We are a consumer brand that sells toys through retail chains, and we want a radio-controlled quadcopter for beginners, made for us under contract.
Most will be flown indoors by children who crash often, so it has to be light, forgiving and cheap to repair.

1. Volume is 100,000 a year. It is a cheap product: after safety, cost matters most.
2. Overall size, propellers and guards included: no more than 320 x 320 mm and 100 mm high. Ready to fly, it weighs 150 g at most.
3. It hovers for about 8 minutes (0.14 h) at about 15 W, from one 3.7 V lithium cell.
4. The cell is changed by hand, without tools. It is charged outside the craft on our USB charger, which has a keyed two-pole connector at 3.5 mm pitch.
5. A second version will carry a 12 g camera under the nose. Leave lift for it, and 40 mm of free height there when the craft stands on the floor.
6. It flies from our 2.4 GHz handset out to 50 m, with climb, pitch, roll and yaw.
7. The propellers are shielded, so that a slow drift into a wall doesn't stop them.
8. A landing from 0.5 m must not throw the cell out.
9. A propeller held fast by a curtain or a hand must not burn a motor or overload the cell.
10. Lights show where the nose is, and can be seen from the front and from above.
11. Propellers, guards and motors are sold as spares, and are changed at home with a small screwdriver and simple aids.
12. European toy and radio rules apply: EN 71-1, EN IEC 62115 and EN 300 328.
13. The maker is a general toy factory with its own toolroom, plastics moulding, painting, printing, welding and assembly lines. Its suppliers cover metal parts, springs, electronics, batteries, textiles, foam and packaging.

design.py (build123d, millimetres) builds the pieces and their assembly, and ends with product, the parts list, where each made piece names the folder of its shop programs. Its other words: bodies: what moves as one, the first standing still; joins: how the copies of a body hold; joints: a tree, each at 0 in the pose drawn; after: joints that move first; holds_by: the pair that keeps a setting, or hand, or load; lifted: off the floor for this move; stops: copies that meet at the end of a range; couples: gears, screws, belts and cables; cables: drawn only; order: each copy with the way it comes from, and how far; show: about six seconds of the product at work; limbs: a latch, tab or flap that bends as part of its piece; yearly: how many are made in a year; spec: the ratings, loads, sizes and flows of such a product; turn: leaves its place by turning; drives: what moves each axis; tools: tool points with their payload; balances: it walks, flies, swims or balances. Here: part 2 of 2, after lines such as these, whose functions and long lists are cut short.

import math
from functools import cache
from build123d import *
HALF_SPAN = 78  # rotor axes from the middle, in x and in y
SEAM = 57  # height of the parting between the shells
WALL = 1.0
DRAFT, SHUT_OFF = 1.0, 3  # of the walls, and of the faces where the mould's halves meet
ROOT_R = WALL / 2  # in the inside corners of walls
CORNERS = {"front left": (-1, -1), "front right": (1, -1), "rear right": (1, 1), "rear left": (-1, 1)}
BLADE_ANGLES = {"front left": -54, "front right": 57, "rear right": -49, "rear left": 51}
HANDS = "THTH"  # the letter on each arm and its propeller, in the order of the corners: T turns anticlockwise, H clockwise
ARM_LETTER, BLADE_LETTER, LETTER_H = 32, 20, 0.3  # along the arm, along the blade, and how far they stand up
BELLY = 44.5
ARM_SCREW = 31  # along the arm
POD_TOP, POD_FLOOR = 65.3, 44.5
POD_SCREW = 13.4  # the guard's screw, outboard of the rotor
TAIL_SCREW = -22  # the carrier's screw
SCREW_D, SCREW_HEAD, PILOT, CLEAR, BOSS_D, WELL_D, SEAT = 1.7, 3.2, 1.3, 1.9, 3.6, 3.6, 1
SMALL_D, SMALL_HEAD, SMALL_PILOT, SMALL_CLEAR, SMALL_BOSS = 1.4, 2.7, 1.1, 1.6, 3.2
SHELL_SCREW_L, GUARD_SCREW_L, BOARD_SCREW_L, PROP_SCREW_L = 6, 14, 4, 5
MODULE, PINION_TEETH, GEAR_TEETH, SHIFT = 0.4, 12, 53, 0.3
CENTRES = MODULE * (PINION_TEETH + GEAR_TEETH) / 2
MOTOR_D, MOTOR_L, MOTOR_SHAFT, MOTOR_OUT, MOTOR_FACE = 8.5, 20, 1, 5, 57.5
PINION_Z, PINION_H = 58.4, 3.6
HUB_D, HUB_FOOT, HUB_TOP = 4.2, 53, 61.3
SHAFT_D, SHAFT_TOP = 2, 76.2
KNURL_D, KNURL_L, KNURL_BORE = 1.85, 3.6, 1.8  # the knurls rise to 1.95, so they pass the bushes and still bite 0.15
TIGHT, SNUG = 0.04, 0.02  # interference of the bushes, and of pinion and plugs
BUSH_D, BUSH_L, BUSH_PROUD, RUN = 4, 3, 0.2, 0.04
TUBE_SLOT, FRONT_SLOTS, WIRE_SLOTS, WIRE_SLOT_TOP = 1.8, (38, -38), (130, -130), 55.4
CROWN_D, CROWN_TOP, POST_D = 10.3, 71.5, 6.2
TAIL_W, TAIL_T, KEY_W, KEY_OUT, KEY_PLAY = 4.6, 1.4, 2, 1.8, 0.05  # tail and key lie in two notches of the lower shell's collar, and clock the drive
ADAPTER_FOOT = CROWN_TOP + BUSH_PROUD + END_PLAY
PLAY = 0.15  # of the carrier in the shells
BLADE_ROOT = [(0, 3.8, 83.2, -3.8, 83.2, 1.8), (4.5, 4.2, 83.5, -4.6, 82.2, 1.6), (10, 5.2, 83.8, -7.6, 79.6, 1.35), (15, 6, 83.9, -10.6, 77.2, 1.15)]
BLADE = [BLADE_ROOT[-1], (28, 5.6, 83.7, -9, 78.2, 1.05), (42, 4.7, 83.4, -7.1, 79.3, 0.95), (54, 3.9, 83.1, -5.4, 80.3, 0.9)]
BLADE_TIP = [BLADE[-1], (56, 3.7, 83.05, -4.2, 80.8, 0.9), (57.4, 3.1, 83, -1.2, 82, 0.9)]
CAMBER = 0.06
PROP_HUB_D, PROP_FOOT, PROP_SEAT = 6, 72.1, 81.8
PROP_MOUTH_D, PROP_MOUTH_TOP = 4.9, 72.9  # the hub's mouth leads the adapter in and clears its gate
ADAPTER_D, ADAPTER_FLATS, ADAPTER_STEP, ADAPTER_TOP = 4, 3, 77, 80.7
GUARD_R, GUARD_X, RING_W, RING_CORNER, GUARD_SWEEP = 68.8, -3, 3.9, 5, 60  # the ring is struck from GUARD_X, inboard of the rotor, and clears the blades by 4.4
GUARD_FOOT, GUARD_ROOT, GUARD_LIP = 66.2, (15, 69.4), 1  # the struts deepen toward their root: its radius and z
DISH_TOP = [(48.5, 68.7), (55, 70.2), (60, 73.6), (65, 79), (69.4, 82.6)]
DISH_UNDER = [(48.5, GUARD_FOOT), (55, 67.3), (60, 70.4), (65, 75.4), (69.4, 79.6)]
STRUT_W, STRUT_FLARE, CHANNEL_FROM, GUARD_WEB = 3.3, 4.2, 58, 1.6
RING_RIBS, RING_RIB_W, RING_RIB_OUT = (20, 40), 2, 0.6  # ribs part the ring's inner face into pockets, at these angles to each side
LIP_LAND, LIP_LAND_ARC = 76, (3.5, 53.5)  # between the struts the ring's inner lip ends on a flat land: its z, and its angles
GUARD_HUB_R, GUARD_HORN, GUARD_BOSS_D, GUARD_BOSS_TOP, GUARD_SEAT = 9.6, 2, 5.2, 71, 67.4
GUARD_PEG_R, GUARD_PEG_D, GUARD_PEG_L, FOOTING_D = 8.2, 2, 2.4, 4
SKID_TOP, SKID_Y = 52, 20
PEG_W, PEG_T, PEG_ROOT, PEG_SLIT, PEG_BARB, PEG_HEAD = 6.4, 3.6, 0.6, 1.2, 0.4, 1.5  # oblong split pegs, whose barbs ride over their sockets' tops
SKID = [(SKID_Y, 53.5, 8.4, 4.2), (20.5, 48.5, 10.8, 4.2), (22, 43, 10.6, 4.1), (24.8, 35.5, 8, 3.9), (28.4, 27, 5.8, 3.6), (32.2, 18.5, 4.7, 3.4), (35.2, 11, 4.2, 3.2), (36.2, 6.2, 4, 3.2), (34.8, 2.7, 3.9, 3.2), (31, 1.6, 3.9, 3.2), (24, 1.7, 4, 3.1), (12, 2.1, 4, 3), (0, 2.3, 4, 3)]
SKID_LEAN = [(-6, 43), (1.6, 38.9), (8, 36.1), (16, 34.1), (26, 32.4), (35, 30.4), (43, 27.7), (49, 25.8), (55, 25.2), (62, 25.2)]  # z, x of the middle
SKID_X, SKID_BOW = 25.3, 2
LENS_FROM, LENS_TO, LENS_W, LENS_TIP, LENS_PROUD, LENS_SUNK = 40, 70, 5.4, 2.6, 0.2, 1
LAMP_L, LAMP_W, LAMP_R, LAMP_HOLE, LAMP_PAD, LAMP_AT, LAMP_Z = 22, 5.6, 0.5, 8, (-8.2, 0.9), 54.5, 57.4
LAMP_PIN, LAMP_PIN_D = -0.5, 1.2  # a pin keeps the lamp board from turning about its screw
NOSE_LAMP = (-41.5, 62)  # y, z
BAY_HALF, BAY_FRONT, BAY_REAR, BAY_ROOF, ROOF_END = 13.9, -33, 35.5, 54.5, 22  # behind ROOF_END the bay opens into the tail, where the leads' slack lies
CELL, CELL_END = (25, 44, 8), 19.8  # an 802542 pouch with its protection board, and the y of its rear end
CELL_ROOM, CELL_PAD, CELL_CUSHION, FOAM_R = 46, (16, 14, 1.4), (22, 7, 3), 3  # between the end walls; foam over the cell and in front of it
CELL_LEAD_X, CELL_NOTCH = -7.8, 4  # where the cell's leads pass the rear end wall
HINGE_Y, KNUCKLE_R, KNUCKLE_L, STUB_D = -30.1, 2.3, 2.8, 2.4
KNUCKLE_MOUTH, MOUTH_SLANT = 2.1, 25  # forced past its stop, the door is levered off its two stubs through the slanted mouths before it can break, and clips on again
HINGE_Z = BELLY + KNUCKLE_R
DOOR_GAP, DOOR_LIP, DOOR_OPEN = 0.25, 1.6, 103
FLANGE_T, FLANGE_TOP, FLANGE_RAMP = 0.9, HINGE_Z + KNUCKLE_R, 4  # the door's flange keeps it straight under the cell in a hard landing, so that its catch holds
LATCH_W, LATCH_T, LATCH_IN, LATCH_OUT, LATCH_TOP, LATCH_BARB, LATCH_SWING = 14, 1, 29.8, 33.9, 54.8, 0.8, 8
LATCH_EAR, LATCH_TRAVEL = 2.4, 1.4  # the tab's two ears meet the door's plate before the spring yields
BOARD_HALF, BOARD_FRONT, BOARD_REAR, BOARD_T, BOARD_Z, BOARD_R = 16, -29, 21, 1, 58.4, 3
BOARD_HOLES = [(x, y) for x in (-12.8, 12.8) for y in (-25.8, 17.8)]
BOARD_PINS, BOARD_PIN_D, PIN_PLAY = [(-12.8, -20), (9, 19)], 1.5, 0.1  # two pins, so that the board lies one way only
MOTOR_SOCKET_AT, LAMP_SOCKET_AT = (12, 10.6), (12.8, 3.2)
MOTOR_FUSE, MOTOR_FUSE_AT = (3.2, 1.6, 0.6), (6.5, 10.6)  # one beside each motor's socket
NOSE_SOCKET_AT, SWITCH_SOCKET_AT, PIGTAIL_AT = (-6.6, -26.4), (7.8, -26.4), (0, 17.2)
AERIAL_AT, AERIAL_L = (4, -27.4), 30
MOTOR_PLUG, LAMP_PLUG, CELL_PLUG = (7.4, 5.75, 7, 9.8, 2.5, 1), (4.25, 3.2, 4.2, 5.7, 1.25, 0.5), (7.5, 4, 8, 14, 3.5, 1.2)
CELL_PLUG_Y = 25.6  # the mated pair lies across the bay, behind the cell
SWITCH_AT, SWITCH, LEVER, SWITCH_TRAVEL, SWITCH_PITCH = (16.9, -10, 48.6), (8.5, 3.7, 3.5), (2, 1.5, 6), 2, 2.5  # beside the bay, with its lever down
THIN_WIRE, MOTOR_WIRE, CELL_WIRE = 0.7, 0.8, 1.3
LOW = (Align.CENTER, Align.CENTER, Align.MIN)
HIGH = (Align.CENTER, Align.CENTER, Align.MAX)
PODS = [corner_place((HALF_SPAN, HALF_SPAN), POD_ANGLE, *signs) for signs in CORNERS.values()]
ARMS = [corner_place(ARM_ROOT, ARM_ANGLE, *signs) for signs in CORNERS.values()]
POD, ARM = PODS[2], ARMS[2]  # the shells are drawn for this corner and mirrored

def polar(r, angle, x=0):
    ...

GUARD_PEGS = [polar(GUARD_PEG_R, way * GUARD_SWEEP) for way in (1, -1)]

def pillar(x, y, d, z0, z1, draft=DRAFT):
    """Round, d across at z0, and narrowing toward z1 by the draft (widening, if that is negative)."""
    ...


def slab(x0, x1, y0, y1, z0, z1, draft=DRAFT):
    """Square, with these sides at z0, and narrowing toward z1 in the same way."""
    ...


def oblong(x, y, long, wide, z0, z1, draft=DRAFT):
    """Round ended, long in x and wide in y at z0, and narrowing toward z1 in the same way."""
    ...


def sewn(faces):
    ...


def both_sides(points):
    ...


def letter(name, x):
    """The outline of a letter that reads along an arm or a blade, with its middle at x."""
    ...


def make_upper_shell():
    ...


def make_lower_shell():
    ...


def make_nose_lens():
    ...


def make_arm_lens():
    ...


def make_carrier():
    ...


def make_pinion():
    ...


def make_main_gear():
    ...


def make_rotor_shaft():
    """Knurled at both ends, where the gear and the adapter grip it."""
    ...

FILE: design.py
def adapter_form(grow):
    """Round below, with two flats above that drive the propeller, so its screw carries only the lift."""
    with BuildPart() as form:
        add(pillar(0, 0, ADAPTER_D + 2 * grow, ADAPTER_FOOT, ADAPTER_TOP, 0.6))
        for side in (-1, 1):
            y = side * (ADAPTER_FLATS / 2 + grow + 1)
            add(slab(-3, 3, y - 1, y + 1, ADAPTER_STEP + grow, ADAPTER_TOP + 1, -0.6), mode=Mode.SUBTRACT)
        chamfer(form.faces().sort_by(Axis.Z)[-1].edges(), 0.3 - 2 * grow)
    return form.solid()


def make_adapter():
    with BuildPart() as adapter:
        add(adapter_form(0))
        add([pillar(0, 0, KNURL_BORE, ADAPTER_FOOT, SHAFT_TOP, 0), pillar(0, 0, KNURL_D + 0.4, ADAPTER_FOOT, ADAPTER_FOOT + 0.3, 45), pillar(0, 0, SMALL_PILOT, SHAFT_TOP, ADAPTER_TOP, 0)], mode=Mode.SUBTRACT)
    return adapter.part


def camber_point(row, t):
    """A point of a blade section's middle line, from the leading edge (0) to the trailing edge (1)."""
    r, y0, z0, y1, z1, _ = row
    return Vector(r, y0 + (y1 - y0) * t, z0 + (z1 - z0) * t + 4 * t * (1 - t) * CAMBER * (y0 - y1) * min(abs(r) / BLADE[0][0], 1))


def aerofoil(row):
    turns = [math.radians(270 + 22.5 * k) for k in range(16)]
    swell = lambda a: math.copysign(abs(round(math.sin(a), 9)) ** 0.45, math.sin(a)) * row[5] / 2
    points = [camber_point(row, (1 - math.cos(a)) / 2) + Vector(0, 0, swell(a)) for a in turns]
    return Wire([Edge.make_spline(points, periodic=True, parameters=list(range(17)))])


def blade_spans():
    """The rows from tip to tip, in five smooth spans; the second blade is the first one turned by half a turn."""
    turned = lambda rows: [(-r, -y1, z1, -y0, z0, thick) for r, y0, z0, y1, z1, thick in reversed(rows)]
    return [turned(BLADE_TIP), turned(BLADE), turned(BLADE_ROOT[1:]) + BLADE_ROOT, BLADE, BLADE_TIP]


def propeller_form():
    """The anticlockwise propeller, without its letters."""
    spans = blade_spans()
    skin = [face for rows in spans for face in Shell.make_loft([aerofoil(row) for row in rows]).faces()]
    with BuildPart() as propeller:
        add(sewn([*skin, Face(aerofoil(spans[0][0])), Face(aerofoil(spans[-1][-1]))]))
        add(pillar(0, 0, PROP_HUB_D + 0.2, BLADE_ROOT[0][2] + 0.2, PROP_FOOT, 0.6))
        add([pillar(0, 0, PROP_MOUTH_D, PROP_MOUTH_TOP, PROP_FOOT, -DRAFT), pillar(0, 0, PROP_MOUTH_D, PROP_MOUTH_TOP, PROP_MOUTH_TOP + 0.6, 45)], mode=Mode.SUBTRACT)
        add([adapter_form(0.05), pillar(0, 0, SMALL_CLEAR, ADAPTER_TOP, PROP_SEAT, 0), pillar(0, 0, SMALL_HEAD + 0.5, PROP_SEAT, PROP_SEAT + 4, -DRAFT)], mode=Mode.SUBTRACT)
    return propeller.part


def lettered(propeller, hand):
    """The propeller with its hand's letter on both blades, which keeps it in balance."""
    way = Solid.extrude(Face(Wire.make_polygon([(x, y, PROP_FOOT) for x, y in letter(hand, BLADE_LETTER)])), (0, 0, 20))
    raised = propeller.moved(Pos(0, 0, LETTER_H))
    with BuildPart() as marked:
        add(propeller)
        add([prism & raised for prism in (way, way.rotate(Axis.Z, 180))])
    return marked.part


def make_propeller_ccw():
    return lettered(propeller_form(), HANDS[0])


def make_propeller_cw():
    with BuildPart() as propeller:
        add(propeller_form())
        mirror(about=Plane.XZ, mode=Mode.REPLACE)
    return lettered(propeller.part, HANDS[1])


# ================================================================ guard
def under_dish(dish, lift=0.0, root=None):
    """All that lies below one of the guard's dishes, raised by lift; with a root (radius, z), the dish's floor rises to that."""
    far, (r0, z0) = GUARD_R + 30, dish[0]
    r1, z1 = root or (r0 / 2, z0)
    with BuildPart() as below:
        with BuildSketch(Plane.XZ):
            with BuildLine():
                curve = Spline([(r, z + lift) for r, z in dish], tangents=[(r0 - r1, z0 - z1), (1, 0.6)])
                Polyline(curve @ 1, (far, (curve @ 1).Y), (far, POD_FLOOR), (0, POD_FLOOR), (0, z1 + lift), (r1, z1 + lift), curve @ 0)
            make_face()
        revolve(axis=Axis.Z)
    return below.solid().rotate(Axis.Z, 180).translate((GUARD_X, 0, 0))


def guard_plan():
    """Ring, three struts and the hub that hugs the carrier's crown."""
    far, half, flare = 2 * GUARD_R, STRUT_W / 2, 2 * (STRUT_FLARE - STRUT_W)
    on_strut = lambda along, off, angle=GUARD_SWEEP: tuple(Vector(along, off).rotate(Axis.Z, angle))[:2]
    with BuildSketch() as window:
        with Locations((GUARD_X, 0)):
            Circle(GUARD_R - RING_W)
        Polygon((4, half), (far, half + flare / 2), on_strut(far, -half - flare), on_strut(4, -half), align=None, mode=Mode.INTERSECT)
        Circle(GUARD_HUB_R, mode=Mode.SUBTRACT)
        fillet(window.vertices(), 1.6)
    with BuildSketch() as plan:
        with Locations((GUARD_X, 0)):
            Circle(GUARD_R)
        Polygon(on_strut(2, -half, -GUARD_SWEEP), on_strut(far, -half, -GUARD_SWEEP), (far, 0), on_strut(far, half), on_strut(2, half), align=None, mode=Mode.INTERSECT)
        fillet([v for v in plan.vertices() if abs(v.Y) > GUARD_R / 2], RING_CORNER)
        add([window.face(), window.face().mirror(Plane.XZ)], mode=Mode.SUBTRACT)
        Circle(CROWN_D / 2 + PLAY, mode=Mode.SUBTRACT)
        Rectangle(2 * GUARD_HORN, 2 * GUARD_HUB_R, mode=Mode.SUBTRACT)  # the hub's two horns end blunt
    return plan.face()


def guard_channel(plan):
    """The plan of the channel under the ring."""
    with BuildSketch() as channel:
        add(plan)
        offset(amount=-GUARD_LIP)
        with Locations((GUARD_X, 0)):
            Circle(CHANNEL_FROM, mode=Mode.SUBTRACT)
    return channel.sketch


def under_lip(lift=0.0):
    """What lies below the two lands of the ring's inner lip, raised by lift."""
    inner, top, (start, end) = GUARD_R - RING_W, LIP_LAND + lift, LIP_LAND_ARC
    with BuildPart() as below:
        with BuildSketch(Plane.XZ.rotated((0, 0, start))):
            Polygon((inner - 1, top), (inner + 1.2, top), (inner + 1.2, top - 4), (inner - 2, top - 4), align=None)
        revolve(axis=Axis.Z, revolution_arc=end - start)
        mirror(about=Plane.XZ)
    return [s.translate((GUARD_X, 0, 0)) for s in below.solids()]


def make_guard():
    plan, rise = guard_plan(), DISH_TOP[-1][1] - GUARD_FOOT
    channel_plan, inner = guard_channel(plan), GUARD_R - RING_W
    with BuildPart() as channel:
        extrude(channel_plan.moved(Pos(0, 0, GUARD_FOOT)), amount=rise, dir=(0, 0, 1), taper=0.6)
        add(under_dish(DISH_TOP, -GUARD_WEB), mode=Mode.INTERSECT)
    with BuildPart() as ribs:
        with Locations(*(Location((GUARD_X, 0, 0), (0, 0, way * angle)) for angle in RING_RIBS for way in (1, -1))):
            add(slab(inner - RING_RIB_OUT, inner + 0.8, -RING_RIB_W / 2, RING_RIB_W / 2, GUARD_FOOT, GUARD_FOOT + rise, 0.6))
        add(under_dish(DISH_TOP, -0.6), mode=Mode.INTERSECT)
    with BuildPart() as guard:
        extrude(plan.moved(Pos(0, 0, GUARD_FOOT)), amount=rise, dir=(0, 0, 1), taper=0.6)
        add(under_dish(DISH_TOP, root=GUARD_ROOT), mode=Mode.INTERSECT)
        add(ribs.part)
        add([under_dish(DISH_UNDER), channel.solid(), *under_lip()], mode=Mode.SUBTRACT)
        add(pillar(POD_SCREW, 0, GUARD_BOSS_D + 0.2, GUARD_FOOT, GUARD_BOSS_TOP))
        add([pillar(x, y, GUARD_PEG_D, GUARD_FOOT, GUARD_FOOT - GUARD_PEG_L, 3) for x, y in GUARD_PEGS])
        add([pillar(POD_SCREW, 0, SCREW_HEAD + 0.2, GUARD_SEAT, GUARD_BOSS_TOP, -DRAFT), pillar(POD_SCREW, 0, CLEAR, GUARD_FOOT, GUARD_SEAT, 0)], mode=Mode.SUBTRACT)
    return guard.part


# ================================================================ skid
def skid_middle(y, z):
    """The x of the skid's middle: the legs lean out, and the runner bows out between the feet."""
    lean = Edge.make_spline([(x, 0, high) for high, x in SKID_LEAN], parameters=[high for high, _ in SKID_LEAN])
    return lean.geom_adaptor().Value(z).X() + SKID_BOW * math.exp(-(y / 24) ** 2 - (z / 20) ** 2)


def skid_peg():
    """Two broad prongs on a solid root, edgewise to a side load on the foot; the ramps under their barbs draw the skid's shoulder up tight."""
    half, top = PEG_T / 2 - 0.02, SEAM + PEG_HEAD
    with BuildPart() as peg:
        add(oblong(0, 0, PEG_W + 0.02, PEG_T + 0.02, SKID_TOP, top, 0.35))
        chamfer(peg.faces().sort_by(Axis.Z)[-1].edges(), 0.3)
        with BuildSketch(Plane.YZ):
            Polygon(*both_sides([(half - 0.1, SEAM - 0.05), (half + PEG_BARB, SEAM + 0.2), (half + PEG_BARB, SEAM + 0.4), (half - 0.2, top)]), align=None)
        extrude(amount=(PEG_W - PEG_T) / 2 - 0.1, both=True)
        with BuildSketch(Plane.YZ), Locations((0, top)):
            SlotOverall(2 * (top - SKID_TOP - PEG_ROOT), PEG_SLIT, rotation=90)
        extrude(amount=PEG_W, both=True, mode=Mode.SUBTRACT)
    return peg.part


def make_skid():
    peg = skid_peg()
    stations = [*((-y, *rest) for y, *rest in SKID), *SKID[-2::-1]]
    path = Edge.make_spline([(0, y, z) for y, z, *_ in stations])
    sections = []
    for y, z, wide, thick in stations:
        along = path.tangent_at((0, y, z))
        across = Vector(0, -along.Z, along.Y)
        across += Vector(across.Z * (skid_middle(y, z + 1) - skid_middle(y, z - 1)) / 2, 0, 0)
        points = [Vector(skid_middle(y, z) + wide / 2 * math.cos(a), y, z) + across * (thick / 2 * math.sin(a)) for a in (k * math.pi / 4 for k in range(8))]
        sections.append(Wire([Edge.make_spline(points, periodic=True, parameters=list(range(9)))]))
    with BuildPart() as skid:
        add(Solid.make_loft(sections))
        split(bisect_by=Plane.XY.offset(SKID_TOP), keep=Keep.BOTTOM)
        with Locations((SKID_X, -SKID_Y), (SKID_X, SKID_Y)):
            add(peg)
    return skid.part


# ================================================================ door
def latch_profile():
    """A sprung U with a barb and a finger tab, seen from the side."""
    top, out, lean = BELLY + WALL, LATCH_OUT + LATCH_T, 0.2
    middle, spring = (LATCH_IN + out) / 2, LATCH_TOP - (out - LATCH_IN) / 2
    with BuildSketch(Plane.YZ.offset(-LATCH_W / 2)) as profile:
        with BuildLine():
            ThreePointArc((LATCH_IN + lean, spring), (middle, LATCH_TOP - lean), (out - lean, spring))
            Polyline((out - lean, spring), (out - 0.05, top + 2.8), (BAY_REAR + LATCH_BARB, top + 0.7), (BAY_REAR + LATCH_BARB, top + 0.3), (out + 0.1, top + 0.05), (out + 0.05, BELLY - 1),
                     (LATCH_OUT + 0.1, BELLY - 1), (LATCH_OUT - lean, spring))
            ThreePointArc((LATCH_OUT - lean, spring), (middle, LATCH_TOP - lean - LATCH_T), (LATCH_IN + LATCH_T + lean, spring))
            Polyline((LATCH_IN + LATCH_T + lean, spring), (LATCH_IN + LATCH_T, top), (LATCH_IN, top), (LATCH_IN + lean, spring))
        make_face()
    return profile.sketch


def latch_room():
    """The latch's width, seen from behind: it narrows toward the top."""
    half, top = LATCH_W / 2, BELLY + WALL
    with BuildPart() as room:
        with BuildSketch(Plane.XZ):
            Polygon(*both_sides([(half, BELLY - 2), (half, top), (half - (SEAM - top) * math.tan(math.radians(SHUT_OFF)), SEAM)]), align=None)
        extrude(amount=2 * BAY_REAR, both=True)
    return room.part


def knuckle_bore():
    """A knuckle's bore, and its mouth with a lead-in, about the hinge's axis."""
    with BuildSketch() as bore:
        Circle(STUB_D / 2 + 0.1)
        Polygon(*both_sides([(KNUCKLE_MOUTH / 2 + 0.4, -KNUCKLE_R - 0.3), (KNUCKLE_MOUTH / 2, -STUB_D / 2), (KNUCKLE_MOUTH / 2, 0)]), align=None, rotation=-MOUTH_SLANT)
    return bore.face()


def door_flange():
    """An upstand along both long edges, beside the cell, and across the latch's foot. It starts low, so that the knuckles stay free to spring."""
    half, start, end, top = BAY_HALF - DOOR_GAP, HINGE_Y + KNUCKLE_R, LATCH_IN + LATCH_T, BELLY + WALL
    with BuildPart() as tray:
        add(slab(FLANGE_T - half, half - FLANGE_T, BAY_FRONT, LATCH_IN, top, BAY_ROOF, -0.6))
        fillet(tray.edges(), ROOT_R)
    with BuildPart() as flange:
        with BuildSketch(Plane.YZ):
            Polygon((start - WALL / 2, top), (end, top), (end, FLANGE_TOP), (start + FLANGE_RAMP, FLANGE_TOP), (start - WALL / 2, HINGE_Z), align=None)
        extrude(amount=half, both=True)
        add(slab(-half, half, BAY_FRONT, end, top, BAY_ROOF, 0.6), mode=Mode.INTERSECT)
        add(tray.part, mode=Mode.SUBTRACT)
    return flange.part


def make_door():
    half, bore = BAY_HALF - DOOR_GAP, knuckle_bore()
    with BuildPart() as latch:
        extrude(latch_profile(), amount=LATCH_W, dir=(1, 0, 0))
        add(latch_room(), mode=Mode.INTERSECT)
    with BuildPart() as door:
        with BuildSketch(Plane.XY.offset(BELLY)):
            with Locations((0, HINGE_Y - DOOR_LIP)):
                Rectangle(2 * half, BAY_REAR - DOOR_GAP - HINGE_Y + DOOR_LIP, align=(Align.CENTER, Align.MIN))
            with Locations((-half, HINGE_Y), (half, HINGE_Y)):
                Rectangle(2 * KNUCKLE_L, 2 * DOOR_LIP, align=(Align.CENTER, Align.MAX), mode=Mode.SUBTRACT)
            with Locations((0, LATCH_IN + LATCH_T)):
                Rectangle(LATCH_W + 2, 10, align=(Align.CENTER, Align.MIN), mode=Mode.SUBTRACT)
            with Locations((0, LATCH_OUT + 0.1 - LATCH_TRAVEL)):
                Rectangle(LATCH_W + 2 * LATCH_EAR + 2, 10, align=(Align.CENTER, Align.MIN), mode=Mode.SUBTRACT)
            with Locations((0, LATCH_OUT + 0.1)):  # the tab's ears
                Rectangle(LATCH_W + 2 * LATCH_EAR, LATCH_T - 0.1, align=(Align.CENTER, Align.MIN))
        extrude(amount=WALL)
        with BuildSketch(Plane.YZ.offset(half), Plane.YZ.offset(KNUCKLE_L - half)):  # knuckles
            with Locations((HINGE_Y, HINGE_Z)):
                Circle(KNUCKLE_R)
                Rectangle(KNUCKLE_R, KNUCKLE_R, align=(Align.MIN, Align.MAX))
        extrude(amount=-KNUCKLE_L)
        for side in (-1, 1):  # each knuckle's bore, and a slit that frees its front jaw
            with BuildSketch(Plane.YZ.offset(side * (half - KNUCKLE_L / 2))), Locations((HINGE_Y, HINGE_Z)):
                add(bore)
            extrude(amount=KNUCKLE_L / 2, both=True, mode=Mode.SUBTRACT)
            with Locations((side * (half - KNUCKLE_L - 0.5), HINGE_Y + KNUCKLE_MOUTH / 2, BELLY)):
                Box(1, KNUCKLE_L, WALL, align=(Align.CENTER, Align.MAX, Align.MIN), mode=Mode.SUBTRACT)
        add([latch.part, door_flange()])
    return door.part


def make_battery_pad():
    """Self-adhesive foam, which keeps the cell down on the door and lets it swell."""
    with BuildPart() as pad:
        with BuildSketch():
            RectangleRounded(*CELL_PAD[:2], FOAM_R)
        extrude(amount=CELL_PAD[2])
    return pad.part


def make_battery_cushion():
    """Self-adhesive foam on the front end wall, which takes up the spread of the cells' lengths and pads a crash."""
    with BuildPart() as cushion:
        with BuildSketch():
            RectangleRounded(*CELL_CUSHION[:2], FOAM_R)
        extrude(amount=CELL_CUSHION[2])
    return cushion.part


# ================================================================ boards
MOTOR_SOCKETS = [Location((sx * MOTOR_SOCKET_AT[0], sy * MOTOR_SOCKET_AT[1], 0), (0, 0, 90 * sx)) for sx, sy in CORNERS.values()]
LAMP_SOCKETS = [*(Location((sx * LAMP_SOCKET_AT[0], sy * LAMP_SOCKET_AT[1], 0), (0, 0, 90 * sx)) for sx, sy in CORNERS.values()), Pos(*NOSE_SOCKET_AT), Pos(*SWITCH_SOCKET_AT)]
PIGTAIL = Location((*PIGTAIL_AT, 0), (0, 0, 90))
MOTOR_FUSES = [Location((sx * MOTOR_FUSE_AT[0], sy * MOTOR_FUSE_AT[1], 0), (0, 0, 90)) for sx, sy in CORNERS.values()]


def make_flight_board():
    with BuildPart() as board:
        with BuildSketch():
            with Locations((0, (BOARD_FRONT + BOARD_REAR) / 2)):
                RectangleRounded(2 * BOARD_HALF, BOARD_REAR - BOARD_FRONT, BOARD_R)
            with Locations(*BOARD_HOLES):
                Circle(SMALL_CLEAR / 2, mode=Mode.SUBTRACT)
            with Locations(*BOARD_PINS):
                Circle((BOARD_PIN_D + PIN_PLAY) / 2, mode=Mode.SUBTRACT)
            for places, (*_, pitch, hole) in ((MOTOR_SOCKETS, MOTOR_PLUG), (LAMP_SOCKETS, LAMP_PLUG), ([PIGTAIL], CELL_PLUG)):
                with Locations(*places), GridLocations(pitch, 0, 2, 1):
                    Circle(hole / 2, mode=Mode.SUBTRACT)
        extrude(amount=BOARD_T)
    return board.part


def make_lamp_board():
    with BuildPart() as board:
        with BuildSketch():
            RectangleRounded(LAMP_L, LAMP_W, LAMP_R)
            with Locations((LAMP_HOLE, 0)):
                Circle(SMALL_CLEAR / 2, mode=Mode.SUBTRACT)
            with Locations((LAMP_PIN, 0)):
                Circle((LAMP_PIN_D + PIN_PLAY) / 2, mode=Mode.SUBTRACT)
        extrude(amount=BOARD_T)
    return board.part


# ================================================================ bought parts
def make_socket(sizes, on_board=True):
    long, wide, high, _, pitch, hole = sizes
    with BuildPart() as socket:
        Box(long, wide, high, align=LOW)
        with Locations((0, 0, 1.2)):
            Box(long - 1, wide - 1, high, align=LOW, mode=Mode.SUBTRACT)
            with Locations((0, wide / 2, 0)):
                Box(1, 1.2, high, align=LOW, mode=Mode.SUBTRACT)  # keyway
        if on_board:
            with GridLocations(pitch, 0, 2, 1):
                Cylinder(hole / 2 - 0.05, BOARD_T + 1.2, align=HIGH)
    return socket.part


def make_plug(sizes):
    long, wide, high, mated, _, _ = sizes
    with BuildPart() as plug:
        with Locations((0, 0, 1.2)):
            Box(long - 1 + SNUG, wide - 1 + SNUG, high - 1.2, align=LOW)
            with Locations((0, wide / 2 - 0.4, 0)):
                Box(0.9, 0.6, high - 1.2, align=LOW)  # key
        with Locations((0, 0, high)):
            Box(long, wide - 0.4, mated - high, align=LOW)
    return plug.part


def make_motor_fuse():
    with BuildPart() as fuse:
        Box(*MOTOR_FUSE, align=LOW)
    return fuse.part


def make_motor_can():
    with BuildPart() as can:
        Cylinder(MOTOR_D / 2, MOTOR_L, align=HIGH)
        fillet(can.edges().group_by(Axis.Z)[-1], 0.4)
        Cylinder(1.5, 0.5, align=LOW)  # the front bearing's nose
        with Locations((0, 0, -MOTOR_L)):
            Cylinder(MOTOR_D / 2 - 0.5, 0.8, mode=Mode.SUBTRACT)
        with Locations((0, 0, 0.5)):
            Hole(MOTOR_SHAFT / 2 + 0.03, MOTOR_L - 1.5)
    return can.part


def make_motor_shaft():
    with BuildPart() as shaft:
        with Locations((0, 0, MOTOR_OUT)):
            Cylinder(MOTOR_SHAFT / 2, MOTOR_OUT + MOTOR_L - 3, align=HIGH)
        chamfer(shaft.edges().group_by(Axis.Z)[-1], 0.1)
    return shaft.part


def make_bush():
    with BuildPart() as bush:
        Cylinder(BUSH_D / 2, BUSH_L, align=LOW)
        chamfer(bush.edges().filter_by(GeomType.CIRCLE), 0.2)
        Hole(SHAFT_D / 2)
    return bush.part


def make_cell():
    with BuildPart() as cell:
        Box(*CELL, align=LOW)
        fillet(cell.edges().filter_by(Axis.Y), 2)
    return cell.part


def make_switch_body():
    long, wide, high = SWITCH
    with BuildPart() as body:
        Box(long, wide, high, align=LOW)
        with Locations((0, 0, high)):
            Box(LEVER[0] + SWITCH_TRAVEL + 0.02, LEVER[1] + 0.2, 2, mode=Mode.SUBTRACT)
        with GridLocations(SWITCH_PITCH, 0, 3, 1):
            Box(0.6, 0.4, 3.2, align=HIGH)
    return body.part


def make_switch_lever():
    with BuildPart() as lever:
        with Locations((-SWITCH_TRAVEL / 2, 0, SWITCH[2] - 0.95)):
            Box(LEVER[0], LEVER[1], LEVER[2] + 0.95, align=LOW)
    return lever.part


def make_screw(d, head, length):
    """A pan-head screw for plastics, with a cross recess."""
    high, point = 0.44 * head, 0.8 * d
    with BuildPart() as screw:
        with BuildSketch(Plane.XZ):
            Polygon((0, -length), (0.15, -length), (d / 2, point - length), (d / 2, 0), (head / 2, 0), (head / 2, high / 2), (0.35 * head, high), (0, high), align=None)
        revolve(axis=Axis.Z)
        with Locations((0, 0, high)), PolarLocations(0, 2, angular_range=180):
            Box(0.55 * head, 0.4, high, mode=Mode.SUBTRACT)
    return screw.part


# ================================================================ assembly
ROTORS = [Location((sx * HALF_SPAN, sy * HALF_SPAN, 0), (0, 0, BLADE_ANGLES[name])) for name, (sx, sy) in CORNERS.items()]
MOTORS = [place * Pos(-CENTRES, 0, MOTOR_FACE) for place in PODS]
ON_BOARD = Pos(0, 0, BOARD_Z + BOARD_T)
ARM_LAMPS = [place * Pos(LAMP_AT, 0, LAMP_Z) for place in ARMS]
NOSE_LAMP_PLACE = Location((0, NOSE_LAMP[0] + BOARD_T / 2, NOSE_LAMP[1]), (90, 0, 0))
FROM_BELOW = Rot(180, 0, 0)
SWITCH_PLACE = Pos(*SWITCH_AT) * Pos(0, 0, SWITCH[2]) * Rot(0, 0, 90) * FROM_BELOW
CELL_PLUG_PLACE = Plane((-CELL_PLUG[3] / 2, CELL_PLUG_Y, BELLY + WALL + CELL_PLUG[1] / 2), x_dir=(0, 1, 0), z_dir=(1, 0, 0)).location
CELL_Y, CELL_Z = CELL_END - CELL[1] / 2, BELLY + WALL + CELL[2] / 2

if __name__ == "__main__":
    carrier, pinion, main_gear, rotor_shaft, adapter = make_carrier(), make_pinion(), make_main_gear(), make_rotor_shaft(), make_adapter()
    ccw, cw, guard, skid, arm_lens, lamp_board = make_propeller_ccw(), make_propeller_cw(), make_guard(), make_skid(), make_arm_lens(), make_lamp_board()
    can, motor_shaft, bush, motor_fuse = make_motor_can(), make_motor_shaft(), make_bush(), make_motor_fuse()
    motor_socket, motor_plug, lamp_socket, lamp_plug = make_socket(MOTOR_PLUG), make_plug(MOTOR_PLUG), make_socket(LAMP_PLUG), make_plug(LAMP_PLUG)
    shell_screw, guard_screw = (make_screw(SCREW_D, SCREW_HEAD, length) for length in (SHELL_SCREW_L, GUARD_SCREW_L))
    board_screw, prop_screw = (make_screw(SMALL_D, SMALL_HEAD, length) for length in (BOARD_SCREW_L, PROP_SCREW_L))

    assembly = Compound(children=[
        Location() * make_lower_shell(),  # Lower shell-1
        Location() * make_upper_shell(),  # Upper shell-1
        Location() * make_nose_lens(),  # Nose lens-1
        *[place * arm_lens for place in ARMS],  # Arm lens
        *[Rot(0, 0, turn) * skid for turn in (0, 180)],  # Skid
        *[place * guard for place in PODS],  # Guard
        *[place * carrier for place in PODS],  # Motor carrier
        *[place * Pos(0, 0, z) * bush for z in (HUB_TOP, CROWN_TOP + BUSH_PROUD - BUSH_L) for place in PODS],  # Bush
        *[place * can for place in MOTORS],  # Motor can
        *[place * motor_shaft for place in MOTORS],  # Motor shaft
        *[place * Pos(-CENTRES, 0, PINION_Z) * pinion for place in PODS],  # Pinion
        *[place * main_gear for place in PODS],  # Main gear
        *[place * rotor_shaft for place in PODS],  # Rotor shaft
        *[place * adapter for place in ROTORS],  # Propeller adapter
        *[place * ccw for place in ROTORS[0::2]],  # Anticlockwise propeller
        *[place * cw for place in ROTORS[1::2]],  # Clockwise propeller
        Location() * make_door(),  # Battery door-1
        Pos(0, CELL_Y, BELLY + WALL) * make_cell(),  # Battery-1
        Pos(0, CELL_Y, BAY_ROOF - CELL_PAD[2]) * make_battery_pad(),  # Battery pad-1
        Location((0, CELL_END - CELL_ROOM, CELL_Z + 0.4), (-90, 0, 0)) * make_battery_cushion(),  # Battery cushion-1
        Pos(0, 0, BOARD_Z) * make_flight_board(),  # Flight board-1
        *[place * lamp_board for place in (*ARM_LAMPS, NOSE_LAMP_PLACE)],  # Lamp board
        *[ON_BOARD * place * motor_socket for place in MOTOR_SOCKETS],  # Motor socket
        *[ON_BOARD * place * motor_plug for place in MOTOR_SOCKETS],  # Motor plug
        *[ON_BOARD * place * motor_fuse for place in MOTOR_FUSES],  # Motor fuse
        *[ON_BOARD * place * lamp_socket for place in LAMP_SOCKETS],  # Small socket
        *[ON_BOARD * place * lamp_plug for place in LAMP_SOCKETS],  # Small plug
        CELL_PLUG_PLACE * make_socket(CELL_PLUG, on_board=False),  # Battery socket-1
        CELL_PLUG_PLACE * make_plug(CELL_PLUG),  # Battery plug-1
        SWITCH_PLACE * make_switch_body(),  # Switch body-1
        SWITCH_PLACE * make_switch_lever(),  # Switch lever-1
        *[place * Pos(TAIL_SCREW, 0, SEAM - TAIL_T - SEAT) * FROM_BELOW * shell_screw for place in PODS],  # Shell screw
        *[place * Pos(ARM_SCREW, 0, SEAM - SEAT) * FROM_BELOW * shell_screw for place in ARMS],  # Shell screw
        *[place * Pos(POD_SCREW, 0, GUARD_SEAT) * guard_screw for place in PODS],  # Guard screw
        *[ON_BOARD * Pos(x, y) * board_screw for x, y in BOARD_HOLES],  # Board screw
        *[place * Pos(LAMP_HOLE, 0, BOARD_T) * board_screw for place in ARM_LAMPS],  # Board screw
        *[place * Pos(0, 0, PROP_SEAT) * prop_screw for place in ROTORS],  # Propeller screw
    ])


# ================================================================ wiring
def spot(place, x, y, z):
    return (place * Pos(x, y, z)).position


def wire(d, colour, corners):
    """A lead along straight runs, with a round bend at each corner."""
    corners = [Vector(p) for p in corners]
    runs = [b - a for a, b in zip(corners, corners[1:])]
    ways = [run.normalized() for run in runs]
    needs = [0, *(3.3 * d * math.tan(math.radians(a.get_angle(b)) / 2) for a, b in zip(ways, ways[1:])), 0]
    spare = [run.length / (a + b) for run, a, b in zip(runs, needs, needs[1:])]
    stops = [(corners[0], ways[0])]
    for k in range(1, len(runs)):
        cut = needs[k] * min(spare[k - 1], spare[k], 1.1)
        stops += [(corners[k] - ways[k - 1] * cut, ways[k - 1]), (corners[k] + ways[k] * cut, ways[k])]
    stops.append((corners[-1], ways[-1]))
    stops = [stops[0], *(b for a, b in zip(stops, stops[1:]) if (b[0] - a[0]).length > 0.2)]
    return {"d": d, "finish": f"{colour} plastic", "through": [["airframe", [round(v, 2) for v in p], [round(v, 3) for v in way]] for p, way in stops]}


def out_of_plug(place, sizes, pole, rise):
    """A lead's first run, straight out of its plug."""
    return [spot(place, pole * sizes[4] / 2, 0, sizes[3] + up) for up in (0, rise)]


def in_corner(points, signs):
    return [Vector(signs[0] * p.X, signs[1] * p.Y, p.Z) for p in points]


def motor_lead(pole):
    """Along the arm, through the collar's notch, down the tube's slot and round into the motor's end."""
    slot, lane, rear = POD * Location((-CENTRES, 0, 0), (0, 0, WIRE_SLOTS[1])), pole * 0.42, MOTOR_FACE - MOTOR_L
    plug, top = out_of_plug(ON_BOARD * MOTOR_SOCKETS[2], MOTOR_PLUG, pole, 2.7)
    return [plug, top, top + (-3.4, 4.6, 0), top + (-3.4, 4.6, -6.6), spot(ARM, 19, 4.4 + lane, 59.5), spot(ARM, 40, 4.4 + lane, 56.4), spot(ARM, 66, 4.3 + lane, 56.3 + lane),
            spot(slot, 8.6, -lane, 55.4 + lane), spot(slot, 5.2, -lane, 53.8), spot(slot, 5.2, -lane, rear - 2.1), spot(slot, 0, -2 * lane, rear - 2.1), spot(slot, 0, -2 * lane, rear + 0.4)]


def lamp_lead(pole):
    top = LAMP_Z + BOARD_T + THIN_WIRE / 2
    return [*out_of_plug(ON_BOARD * LAMP_SOCKETS[2], LAMP_PLUG, pole, 4), spot(ARM, 5.5, -1.5 + pole * 0.4, 66.5), spot(ARM, 18, -3.8 + pole * 0.4, 60), spot(ARM, ARM_SCREW + 1, -3.8 + pole * 0.4, top),
            spot(ARM, LENS_FROM - 1, pole * LAMP_PAD[1], top), spot(ARM, LAMP_AT + LAMP_PAD[0], pole * LAMP_PAD[1], top)]


def nose_lead(pole):
    y, z = NOSE_LAMP
    x, face = LAMP_PAD[0] + pole * 0.6, y - BOARD_T / 2 - THIN_WIRE / 2
    return [*out_of_plug(ON_BOARD * LAMP_SOCKETS[4], LAMP_PLUG, pole, 2.8), (x, y + 6, z + 5.4), (x, face, z + 5.4), (x, face, z + pole * LAMP_PAD[1])]


def switch_lead(pole):
    """To the middle pin and the rear one, which the lever joins at the end of its travel."""
    x, y, z = SWITCH_AT
    y += SWITCH_PITCH * (1 - pole) / 2
    plug, top = out_of_plug(ON_BOARD * LAMP_SOCKETS[5], LAMP_PLUG, pole, 2.9)
    return [plug, top, (x, y - 7, top.Z - 1), (x, y, 62), (x, y, z + SWITCH[2] + 3.2)]


def cell_lead(pole):
    """32 mm: out through the end wall's notch, across the bay and round into the plug."""
    plug, turn = out_of_plug(CELL_PLUG_PLACE, CELL_PLUG, -pole, 4.5)
    x, z = CELL_LEAD_X + pole * 0.75, CELL_Z + 2.6
    return [(x, CELL_END, z), (x, turn.Y, z), turn + (0, 0, 8.8), turn, plug]


def pigtail(pole):
    """Some 60 mm: from the board, once round the tail and down into the socket, which so comes 40 mm out of the bay to be plugged."""
    start, socket = spot(ON_BOARD * PIGTAIL, -pole * CELL_PLUG[4] / 2, 0, 0), spot(CELL_PLUG_PLACE, -pole * CELL_PLUG[4] / 2, 0, 0)
    turn, wider, z = socket - (4.5, 0, 0), pole * 0.8, 62.8 + pole * 0.8
    return [start, (start.X, start.Y, z + 1.3), (6.5 + wider, 39.5 + wider, z), (-9.5 - wider, 39.5 + wider, z), (turn.X, turn.Y, z), turn, socket]


def aerial():
    x, y, z = *AERIAL_AT, BOARD_Z + BOARD_T
    return [(x, y, z), (x, y, z + 13), (x - 2, y + AERIAL_L - 12, z + 16)]


# ================================================================ product
NAMES = list(CORNERS)
FOUR = range(1, 5)
PROPELLERS = ["Anticlockwise propeller-1", "Clockwise propeller-1", "Anticlockwise propeller-2", "Clockwise propeller-2"]  # like hands on each diagonal, as steering in yaw needs
MOTOR = "coreless motor 8520, 8.5 x 20, shaft 1 with a knurled end, 3.7 V, 50000 rpm, 0.4 ohm"  # two of each direction, under one name
SLIDE_SWITCH = "slide switch SPDT, 8.5 x 3.7, 2 mm travel, lever 6"
BLACK, ORANGE = "#26282b plastic", "#f0782d plastic"
UP, DOWN = [0, 0, 1], [0, 0, -1]
RATIO = GEAR_TEETH / PINION_TEETH


def put(copies, way, travel):
    return {"put": copies, "from": list(way), "travel": travel}


def several(name, numbers=FOUR):
    return [f"{name}-{k}" for k in numbers]


def drive_steps(k):
    """One drive is built on the bench: the wheel goes in from the side, and the shaft is pressed down into it."""
    outward = spot(PODS[k - 1], 1, 0, 0) - PODS[k - 1].position
    return [{"group": f"motor {k}", "steps": [{"put": [f"Motor can-{k}", f"Motor shaft-{k}"]}, put([f"Pinion-{k}"], UP, 8)]},
            {"group": f"drive {k}", "steps": [{"put": [f"Motor carrier-{k}"]}, put([f"Bush-{k}"], DOWN, 30), put([f"Bush-{k + 4}"], UP, 6), put([f"Main gear-{k}"], outward, 25),
                                              put([f"Rotor shaft-{k}"], UP, 25), put([f"Propeller adapter-{k}"], UP, 10), put([f"@motor {k}"], DOWN, 32)]}]


def spin(turns, seconds, more=(0, 0, 0, 0)):
    return {"move": {f"{name} rotor": 360 * (turns + extra) for name, extra in zip(NAMES, more)}, "seconds": seconds, "steady": True}


product = {
    "name": "Toy quadcopter",
    "yearly": 100000,
    "pieces": {
        "Lower shell": {"folder": "lower_shell", "material": "ABS", "finish": BLACK},
        "Upper shell": {"folder": "upper_shell", "material": "ABS", "finish": BLACK},
        "Nose lens": {"folder": "nose_lens", "material": "PC", "finish": ORANGE},
        "Arm lens": {"folder": "arm_lens", "material": "PC", "finish": ORANGE},
        "Skid": {"folder": "skid", "material": "PP", "finish": BLACK},
        "Guard": {"folder": "guard", "material": "ABS", "finish": BLACK},
        "Motor carrier": {"folder": "motor_carrier", "material": "PA6", "finish": BLACK},
        "Pinion": {"folder": "pinion", "material": "PA6", "finish": "white plastic"},
        "Main gear": {"folder": "main_gear", "material": "acetal (POM)", "finish": "white plastic"},
        "Rotor shaft": {"folder": "rotor_shaft", "material": "stainless steel 304", "finish": "steel"},
        "Propeller adapter": {"folder": "propeller_adapter", "material": "acetal (POM)", "finish": BLACK},
        "Anticlockwise propeller": {"folder": "propeller_ccw", "material": "PP", "finish": BLACK},
        "Clockwise propeller": {"folder": "propeller_cw", "material": "PP", "finish": BLACK},
        "Battery door": {"folder": "battery_door", "material": "ABS", "finish": BLACK},
        "Battery pad": {"folder": "battery_pad", "material": "foam", "finish": "black foam"},
        "Battery cushion": {"folder": "battery_cushion", "material": "foam", "finish": "black foam"},
        "Flight board": {"folder": "flight_board", "material": "FR4", "finish": "red"},
        "Lamp board": {"folder": "lamp_board", "material": "FR4", "finish": "white"},
        "Bush": {"bought": "sintered bronze bush 2 x 4 x 3, oil filled", "material": "sintered bronze", "finish": "bronze", "grams": 0.18},
        "Motor can": {"bought": MOTOR, "material": "steel, nickel plated", "finish": "nickel", "grams": 4.82},
        "Motor shaft": {"bought": MOTOR, "material": "stainless steel", "finish": "steel", "grams": 0.18},
        "Battery": {"bought": "lithium polymer pouch cell 802542, 3.7 V, 650 mAh, 25 C, with protection board (12 A cut-out) and thermistor, 8 x 25 x 44 in all", "material": "foil pouch, lithium polymer", "finish": "silver foil", "grams": 17},
        "Motor socket": {"bought": "JST XH board socket B2B-XH-A, 2 poles, 3 A", "material": "PA6", "finish": "white plastic", "grams": 0.25},
        "Motor plug": {"bought": "JST XH plug XHP-2, 2 poles, 3 A", "material": "PA6", "finish": "white plastic", "grams": 0.2},
        "Motor fuse": {"bought": "fast chip fuse 1206, 2.5 A", "material": "ceramic", "finish": "white", "grams": 0.01},
        "Small socket": {"bought": "1.25 mm board socket 53047-0210, 2 poles, 1 A", "material": "PA6", "finish": "white plastic", "grams": 0.05},
        "Small plug": {"bought": "1.25 mm plug 51021-0200, 2 poles, 1 A", "material": "PA6", "finish": "white plastic", "grams": 0.04},
        "Battery socket": {"bought": "keyed battery socket for leads, 2 poles at 3.5 mm, 15 A", "material": "PA6", "finish": "white plastic", "grams": 0.4},
        "Battery plug": {"bought": "keyed battery plug, 2 poles at 3.5 mm, 15 A", "material": "PA6", "finish": "white plastic", "grams": 0.45},
        "Switch body": {"bought": SLIDE_SWITCH, "material": "zinc steel", "finish": "zinc steel", "grams": 0.24},
        "Switch lever": {"bought": SLIDE_SWITCH, "material": "pom", "finish": "black plastic", "grams": 0.04},
        "Shell screw": {"bought": f"TAPPING {SCREW_D}x{SHELL_SCREW_L}"},
        "Guard screw": {"bought": f"TAPPING {SCREW_D}x{GUARD_SCREW_L}", "finish": "blackened steel"},
        "Board screw": {"bought": f"TAPPING {SMALL_D}x{BOARD_SCREW_L}"},
        "Propeller screw": {"bought": f"TAPPING {SMALL_D}x{PROP_SCREW_L}", "finish": "blackened steel"},
    },
    "bodies": {
        "airframe": ["Lower shell-1"],
        **{f"{name} rotor": [f"Rotor shaft-{k}", f"Main gear-{k}", f"Propeller adapter-{k}", PROPELLERS[k - 1], f"Propeller screw-{k}"] for k, name in zip(FOUR, NAMES)},
        **{f"{name} motor": [f"Motor shaft-{k}", f"Pinion-{k}"] for k, name in zip(FOUR, NAMES)},
        "door": ["Battery door-1"],
        "switch": ["Switch lever-1"],
    },
    "joins": [
        *([f"{a}-{k}", f"{b}-{k}", "press"] for k in FOUR for a, b in (("Pinion", "Motor shaft"), ("Main gear", "Rotor shaft"), ("Propeller adapter", "Rotor shaft"))),  # on knurls
        *([f"Bush-{k + upper}", f"Motor carrier-{k}", "press"] for k in FOUR for upper in (0, 4)),  # each shut in between a shoulder and a hub
        *([f"Motor can-{k}", f"Motor carrier-{k}", how] for k in FOUR for how in ("press", "snap")),
        *([lens, "Upper shell-1", "snap"] for lens in several("Arm lens")),
        ["Nose lens-1", "Upper shell-1", "glue"],
        *([skid, "Lower shell-1", "snap"] for skid in ("Skid-1", "Skid-2")),
        *([copy, "Lower shell-1", "glue"] for copy in ("Lamp board-5", "Switch body-1", "Battery pad-1", "Battery cushion-1")),
        *(join for kind, count in (("Motor", 4), ("Small", 6)) for k in range(1, count + 1)
          for join in ([f"{kind} socket-{k}", "Flight board-1", "solder"], [f"{kind} plug-{k}", f"{kind} socket-{k}", "press"])),
        ["Battery plug-1", "Battery socket-1", "press"],
        *([fuse, "Flight board-1", "solder"] for fuse in several("Motor fuse")),
    ],
    "joints": [
        *({"name": f"{name} rotor", "type": "hinge", "on": "airframe", "moves": f"{name} rotor", "at": list(spot(place, 0, 0, CROWN_TOP)), "axis": way} for name, place, way in zip(NAMES, PODS, (UP, DOWN, UP, DOWN))),
        *({"name": f"{name} motor", "type": "hinge", "on": "airframe", "moves": f"{name} motor", "at": list(place.position), "axis": way} for name, place, way in zip(NAMES, MOTORS, (UP, DOWN, UP, DOWN))),
        {"name": "door", "type": "hinge", "on": "airframe", "moves": "door", "at": [0, HINGE_Y, HINGE_Z], "axis": [-1, 0, 0], "range": [0, DOOR_OPEN], "after": {"latch": LATCH_SWING},
         "holds_by": ["Battery door-1", "Lower shell-1"], "lifted": True},
        {"name": "switch", "type": "slide", "on": "airframe", "moves": "switch", "at": list(SWITCH_AT), "axis": [0, 1, 0], "range": [0, SWITCH_TRAVEL], "holds_by": ["Switch lever-1", "Switch body-1"]},
    ],
    "limbs": [{"name": "latch", "of": "Battery door-1", "box": [[-LATCH_W / 2 - LATCH_EAR - 0.4, LATCH_OUT - LATCH_TRAVEL + 0.2, BELLY - 2], [LATCH_W / 2 + LATCH_EAR + 0.4, BAY_REAR + 2, LATCH_TOP + 0.3]],
               "at": [0, (LATCH_IN + LATCH_OUT + LATCH_T) / 2, LATCH_TOP - 0.6], "axis": [-1, 0, 0], "range": [0, LATCH_SWING]}],
    "stops": [{"joint": "door", "at": at, "between": ["Battery door-1", "Lower shell-1"]} for at in (0, DOOR_OPEN)],
    "couples": [{"follows": f"{name} motor", "drive": f"{name} rotor", "ratio": -RATIO, "between": [f"Pinion-{k}", f"Main gear-{k}"]} for k, name in zip(FOUR, NAMES)],
    # A motor gives 0.7 mN m an ampere, and the rotor 4.4 times that, less a tenth. The peak is that at the board's limit of 2.5 A.
    # A rotor lifts 0.33 N at 6,000 rpm, which is hover. With the drop in cell, leads and shunts, all four lift 1.8 times the weight on a full cell,
    # 1.5 times on a half-used one and 1.4 times at 3.6 V.
    "drives": [{"joint": f"{name} rotor", "by": [f"Motor can-{k}", f"Motor shaft-{k}"], "rated": 0.0045, "peak": 0.0065, "speed": 42000, "brake": False} for k, name in zip(FOUR, NAMES)],
    "tools": [{"on": "Lower shell-1", "at": [0, BAY_FRONT, BELLY], "payload_kg": 0.012}],  # the other version's camera; this one has no mount for it
    "balances": True,
    # Rails: VBAT, 3.7 V from the protected cell (16 A, cut-out 12 A), 4.2 A in hover and 10 A at most, through the 15 A battery plug and the 22 AWG pigtail (J1);
    #   VSW, VBAT behind the 0.5 A resettable fuse F1 and the slide switch (J11), 0.1 A, for the lamps and the regulator; +3V0 from U4, 40 mA, for controller U1, motion sensor U2, receiver U3 and the amplifiers.
    # Motors: 1.4 A each in hover, from VBAT through the fast 2.5 A fuses F2 to F5, the 3 A plugs J2 to J5 and 26 AWG leads, back through the MOSFETs Q1 to Q4 with their diodes D1 to D4,
    #   and through the 15 milliohm shunts R11 to R14, which the amplifiers U5 to U8 pass to U1's analogue inputs at 0.75 V an ampere. Pin 1 of every motor plug is plus, with the red or white lead.
    #   U1's program (not given here) reads each shunt in every pulse and shortens the pulses at 2.5 A, on starting too. A motor that stays at that limit for 0.3 s on less than half
    #   the pulse width is blocked: all four stop until the throttle is closed, by when its winding has taken 0.75 J.
    # Lamps: five boards on J6 to J10, 12 mA each, switched by Q5. Sensor and receiver are on the board; the aerial is a 30 mm wire.
    # No brakes, encoders or stop button: with the switch off, the gates' resistors hold all four motors off.
    "cables": [
        *(wire(MOTOR_WIRE, colour, in_corner(motor_lead(pole), signs)) for signs, colours in zip(CORNERS.values(), [("red", "blue"), ("black", "white")] * 2) for pole, colour in zip((-1, 1), colours)),
        *(wire(THIN_WIRE, colour, in_corner(lamp_lead(pole), (sx, sy))) for sx, sy in CORNERS.values() for pole, colour in ((-sx * sy, "yellow"), (sx * sy, "black"))),
        *(wire(d, colour, lead(pole)) for d, lead in ((THIN_WIRE, nose_lead), (THIN_WIRE, switch_lead), (CELL_WIRE, cell_lead), (CELL_WIRE, pigtail)) for pole, colour in ((-1, "red"), (1, "black"))),
        wire(THIN_WIRE, "grey", aerial()),  # a quarter-wave aerial: its far end is open
    ],
    "order": [
        *(step for k in FOUR for step in drive_steps(k)),
        {"group": "board", "steps": [{"put": ["Flight board-1"]}, put([*several("Motor socket"), *several("Small socket", range(1, 7)), *several("Motor fuse")], UP, 6)]},
        {"group": "canopy", "steps": [{"put": ["Upper shell-1"]}, {"put": ["Nose lens-1"], "path": [[0, 20, 0], [0, 0, -20]]}, put(several("Arm lens"), UP, 12)]},
        {"put": ["Lower shell-1"]},
        put(["Switch body-1", "Switch lever-1"], UP, 20),
        put(several("Lamp board", range(1, 6)), UP, 12),
        put(several("Board screw", range(5, 9)), UP, 10),
        *(put([f"@drive {k}"], UP, 32) for k in FOUR),
        put(["@board"], UP, 15),
        put(several("Board screw"), UP, 15),
        put([*several("Motor plug"), *several("Small plug", range(1, 7))], UP, 12),
        put(["@canopy"], UP, 32),
        put(several("Shell screw", range(1, 9)), DOWN, 20),
        put(["Skid-1", "Skid-2"], DOWN, 20),
        put(several("Guard"), UP, 20),
        put(several("Guard screw"), UP, 20),
        put(PROPELLERS, UP, 15),
        put(several("Propeller screw"), UP, 10),
        put(["Battery pad-1", "Battery cushion-1"], DOWN, 20),
        put(["Battery-1"], DOWN, 20),
        {"group": "battery plug", "steps": [{"put": ["Battery socket-1"]}, put(["Battery plug-1"], [1, 0, 0], 10)]},  # mated outside the bay, on its leads
        put(["@battery plug"], DOWN, 20),
        {"put": ["Battery door-1"], "turn": {"at": [0, HINGE_Y, HINGE_Z], "axis": [-1, 0, 0], "angle": 90}, "path": [[0, *polar(3.5, -MOUTH_SLANT)], [0, 0, -15]]},
    ],
    "show": [{"move": {"switch": SWITCH_TRAVEL}, "seconds": 0.5}, {"light": True, "seconds": 0.5}, spin(1, 1.5), spin(5, 2), spin(10, 2, (0, 1, 0, 1))],
    "spec": {"size": [290, 290, 85], "grams": 120, "volts": 3.7, "watts": 15, "run_hours": 0.14},  # watts and hours in hover
}
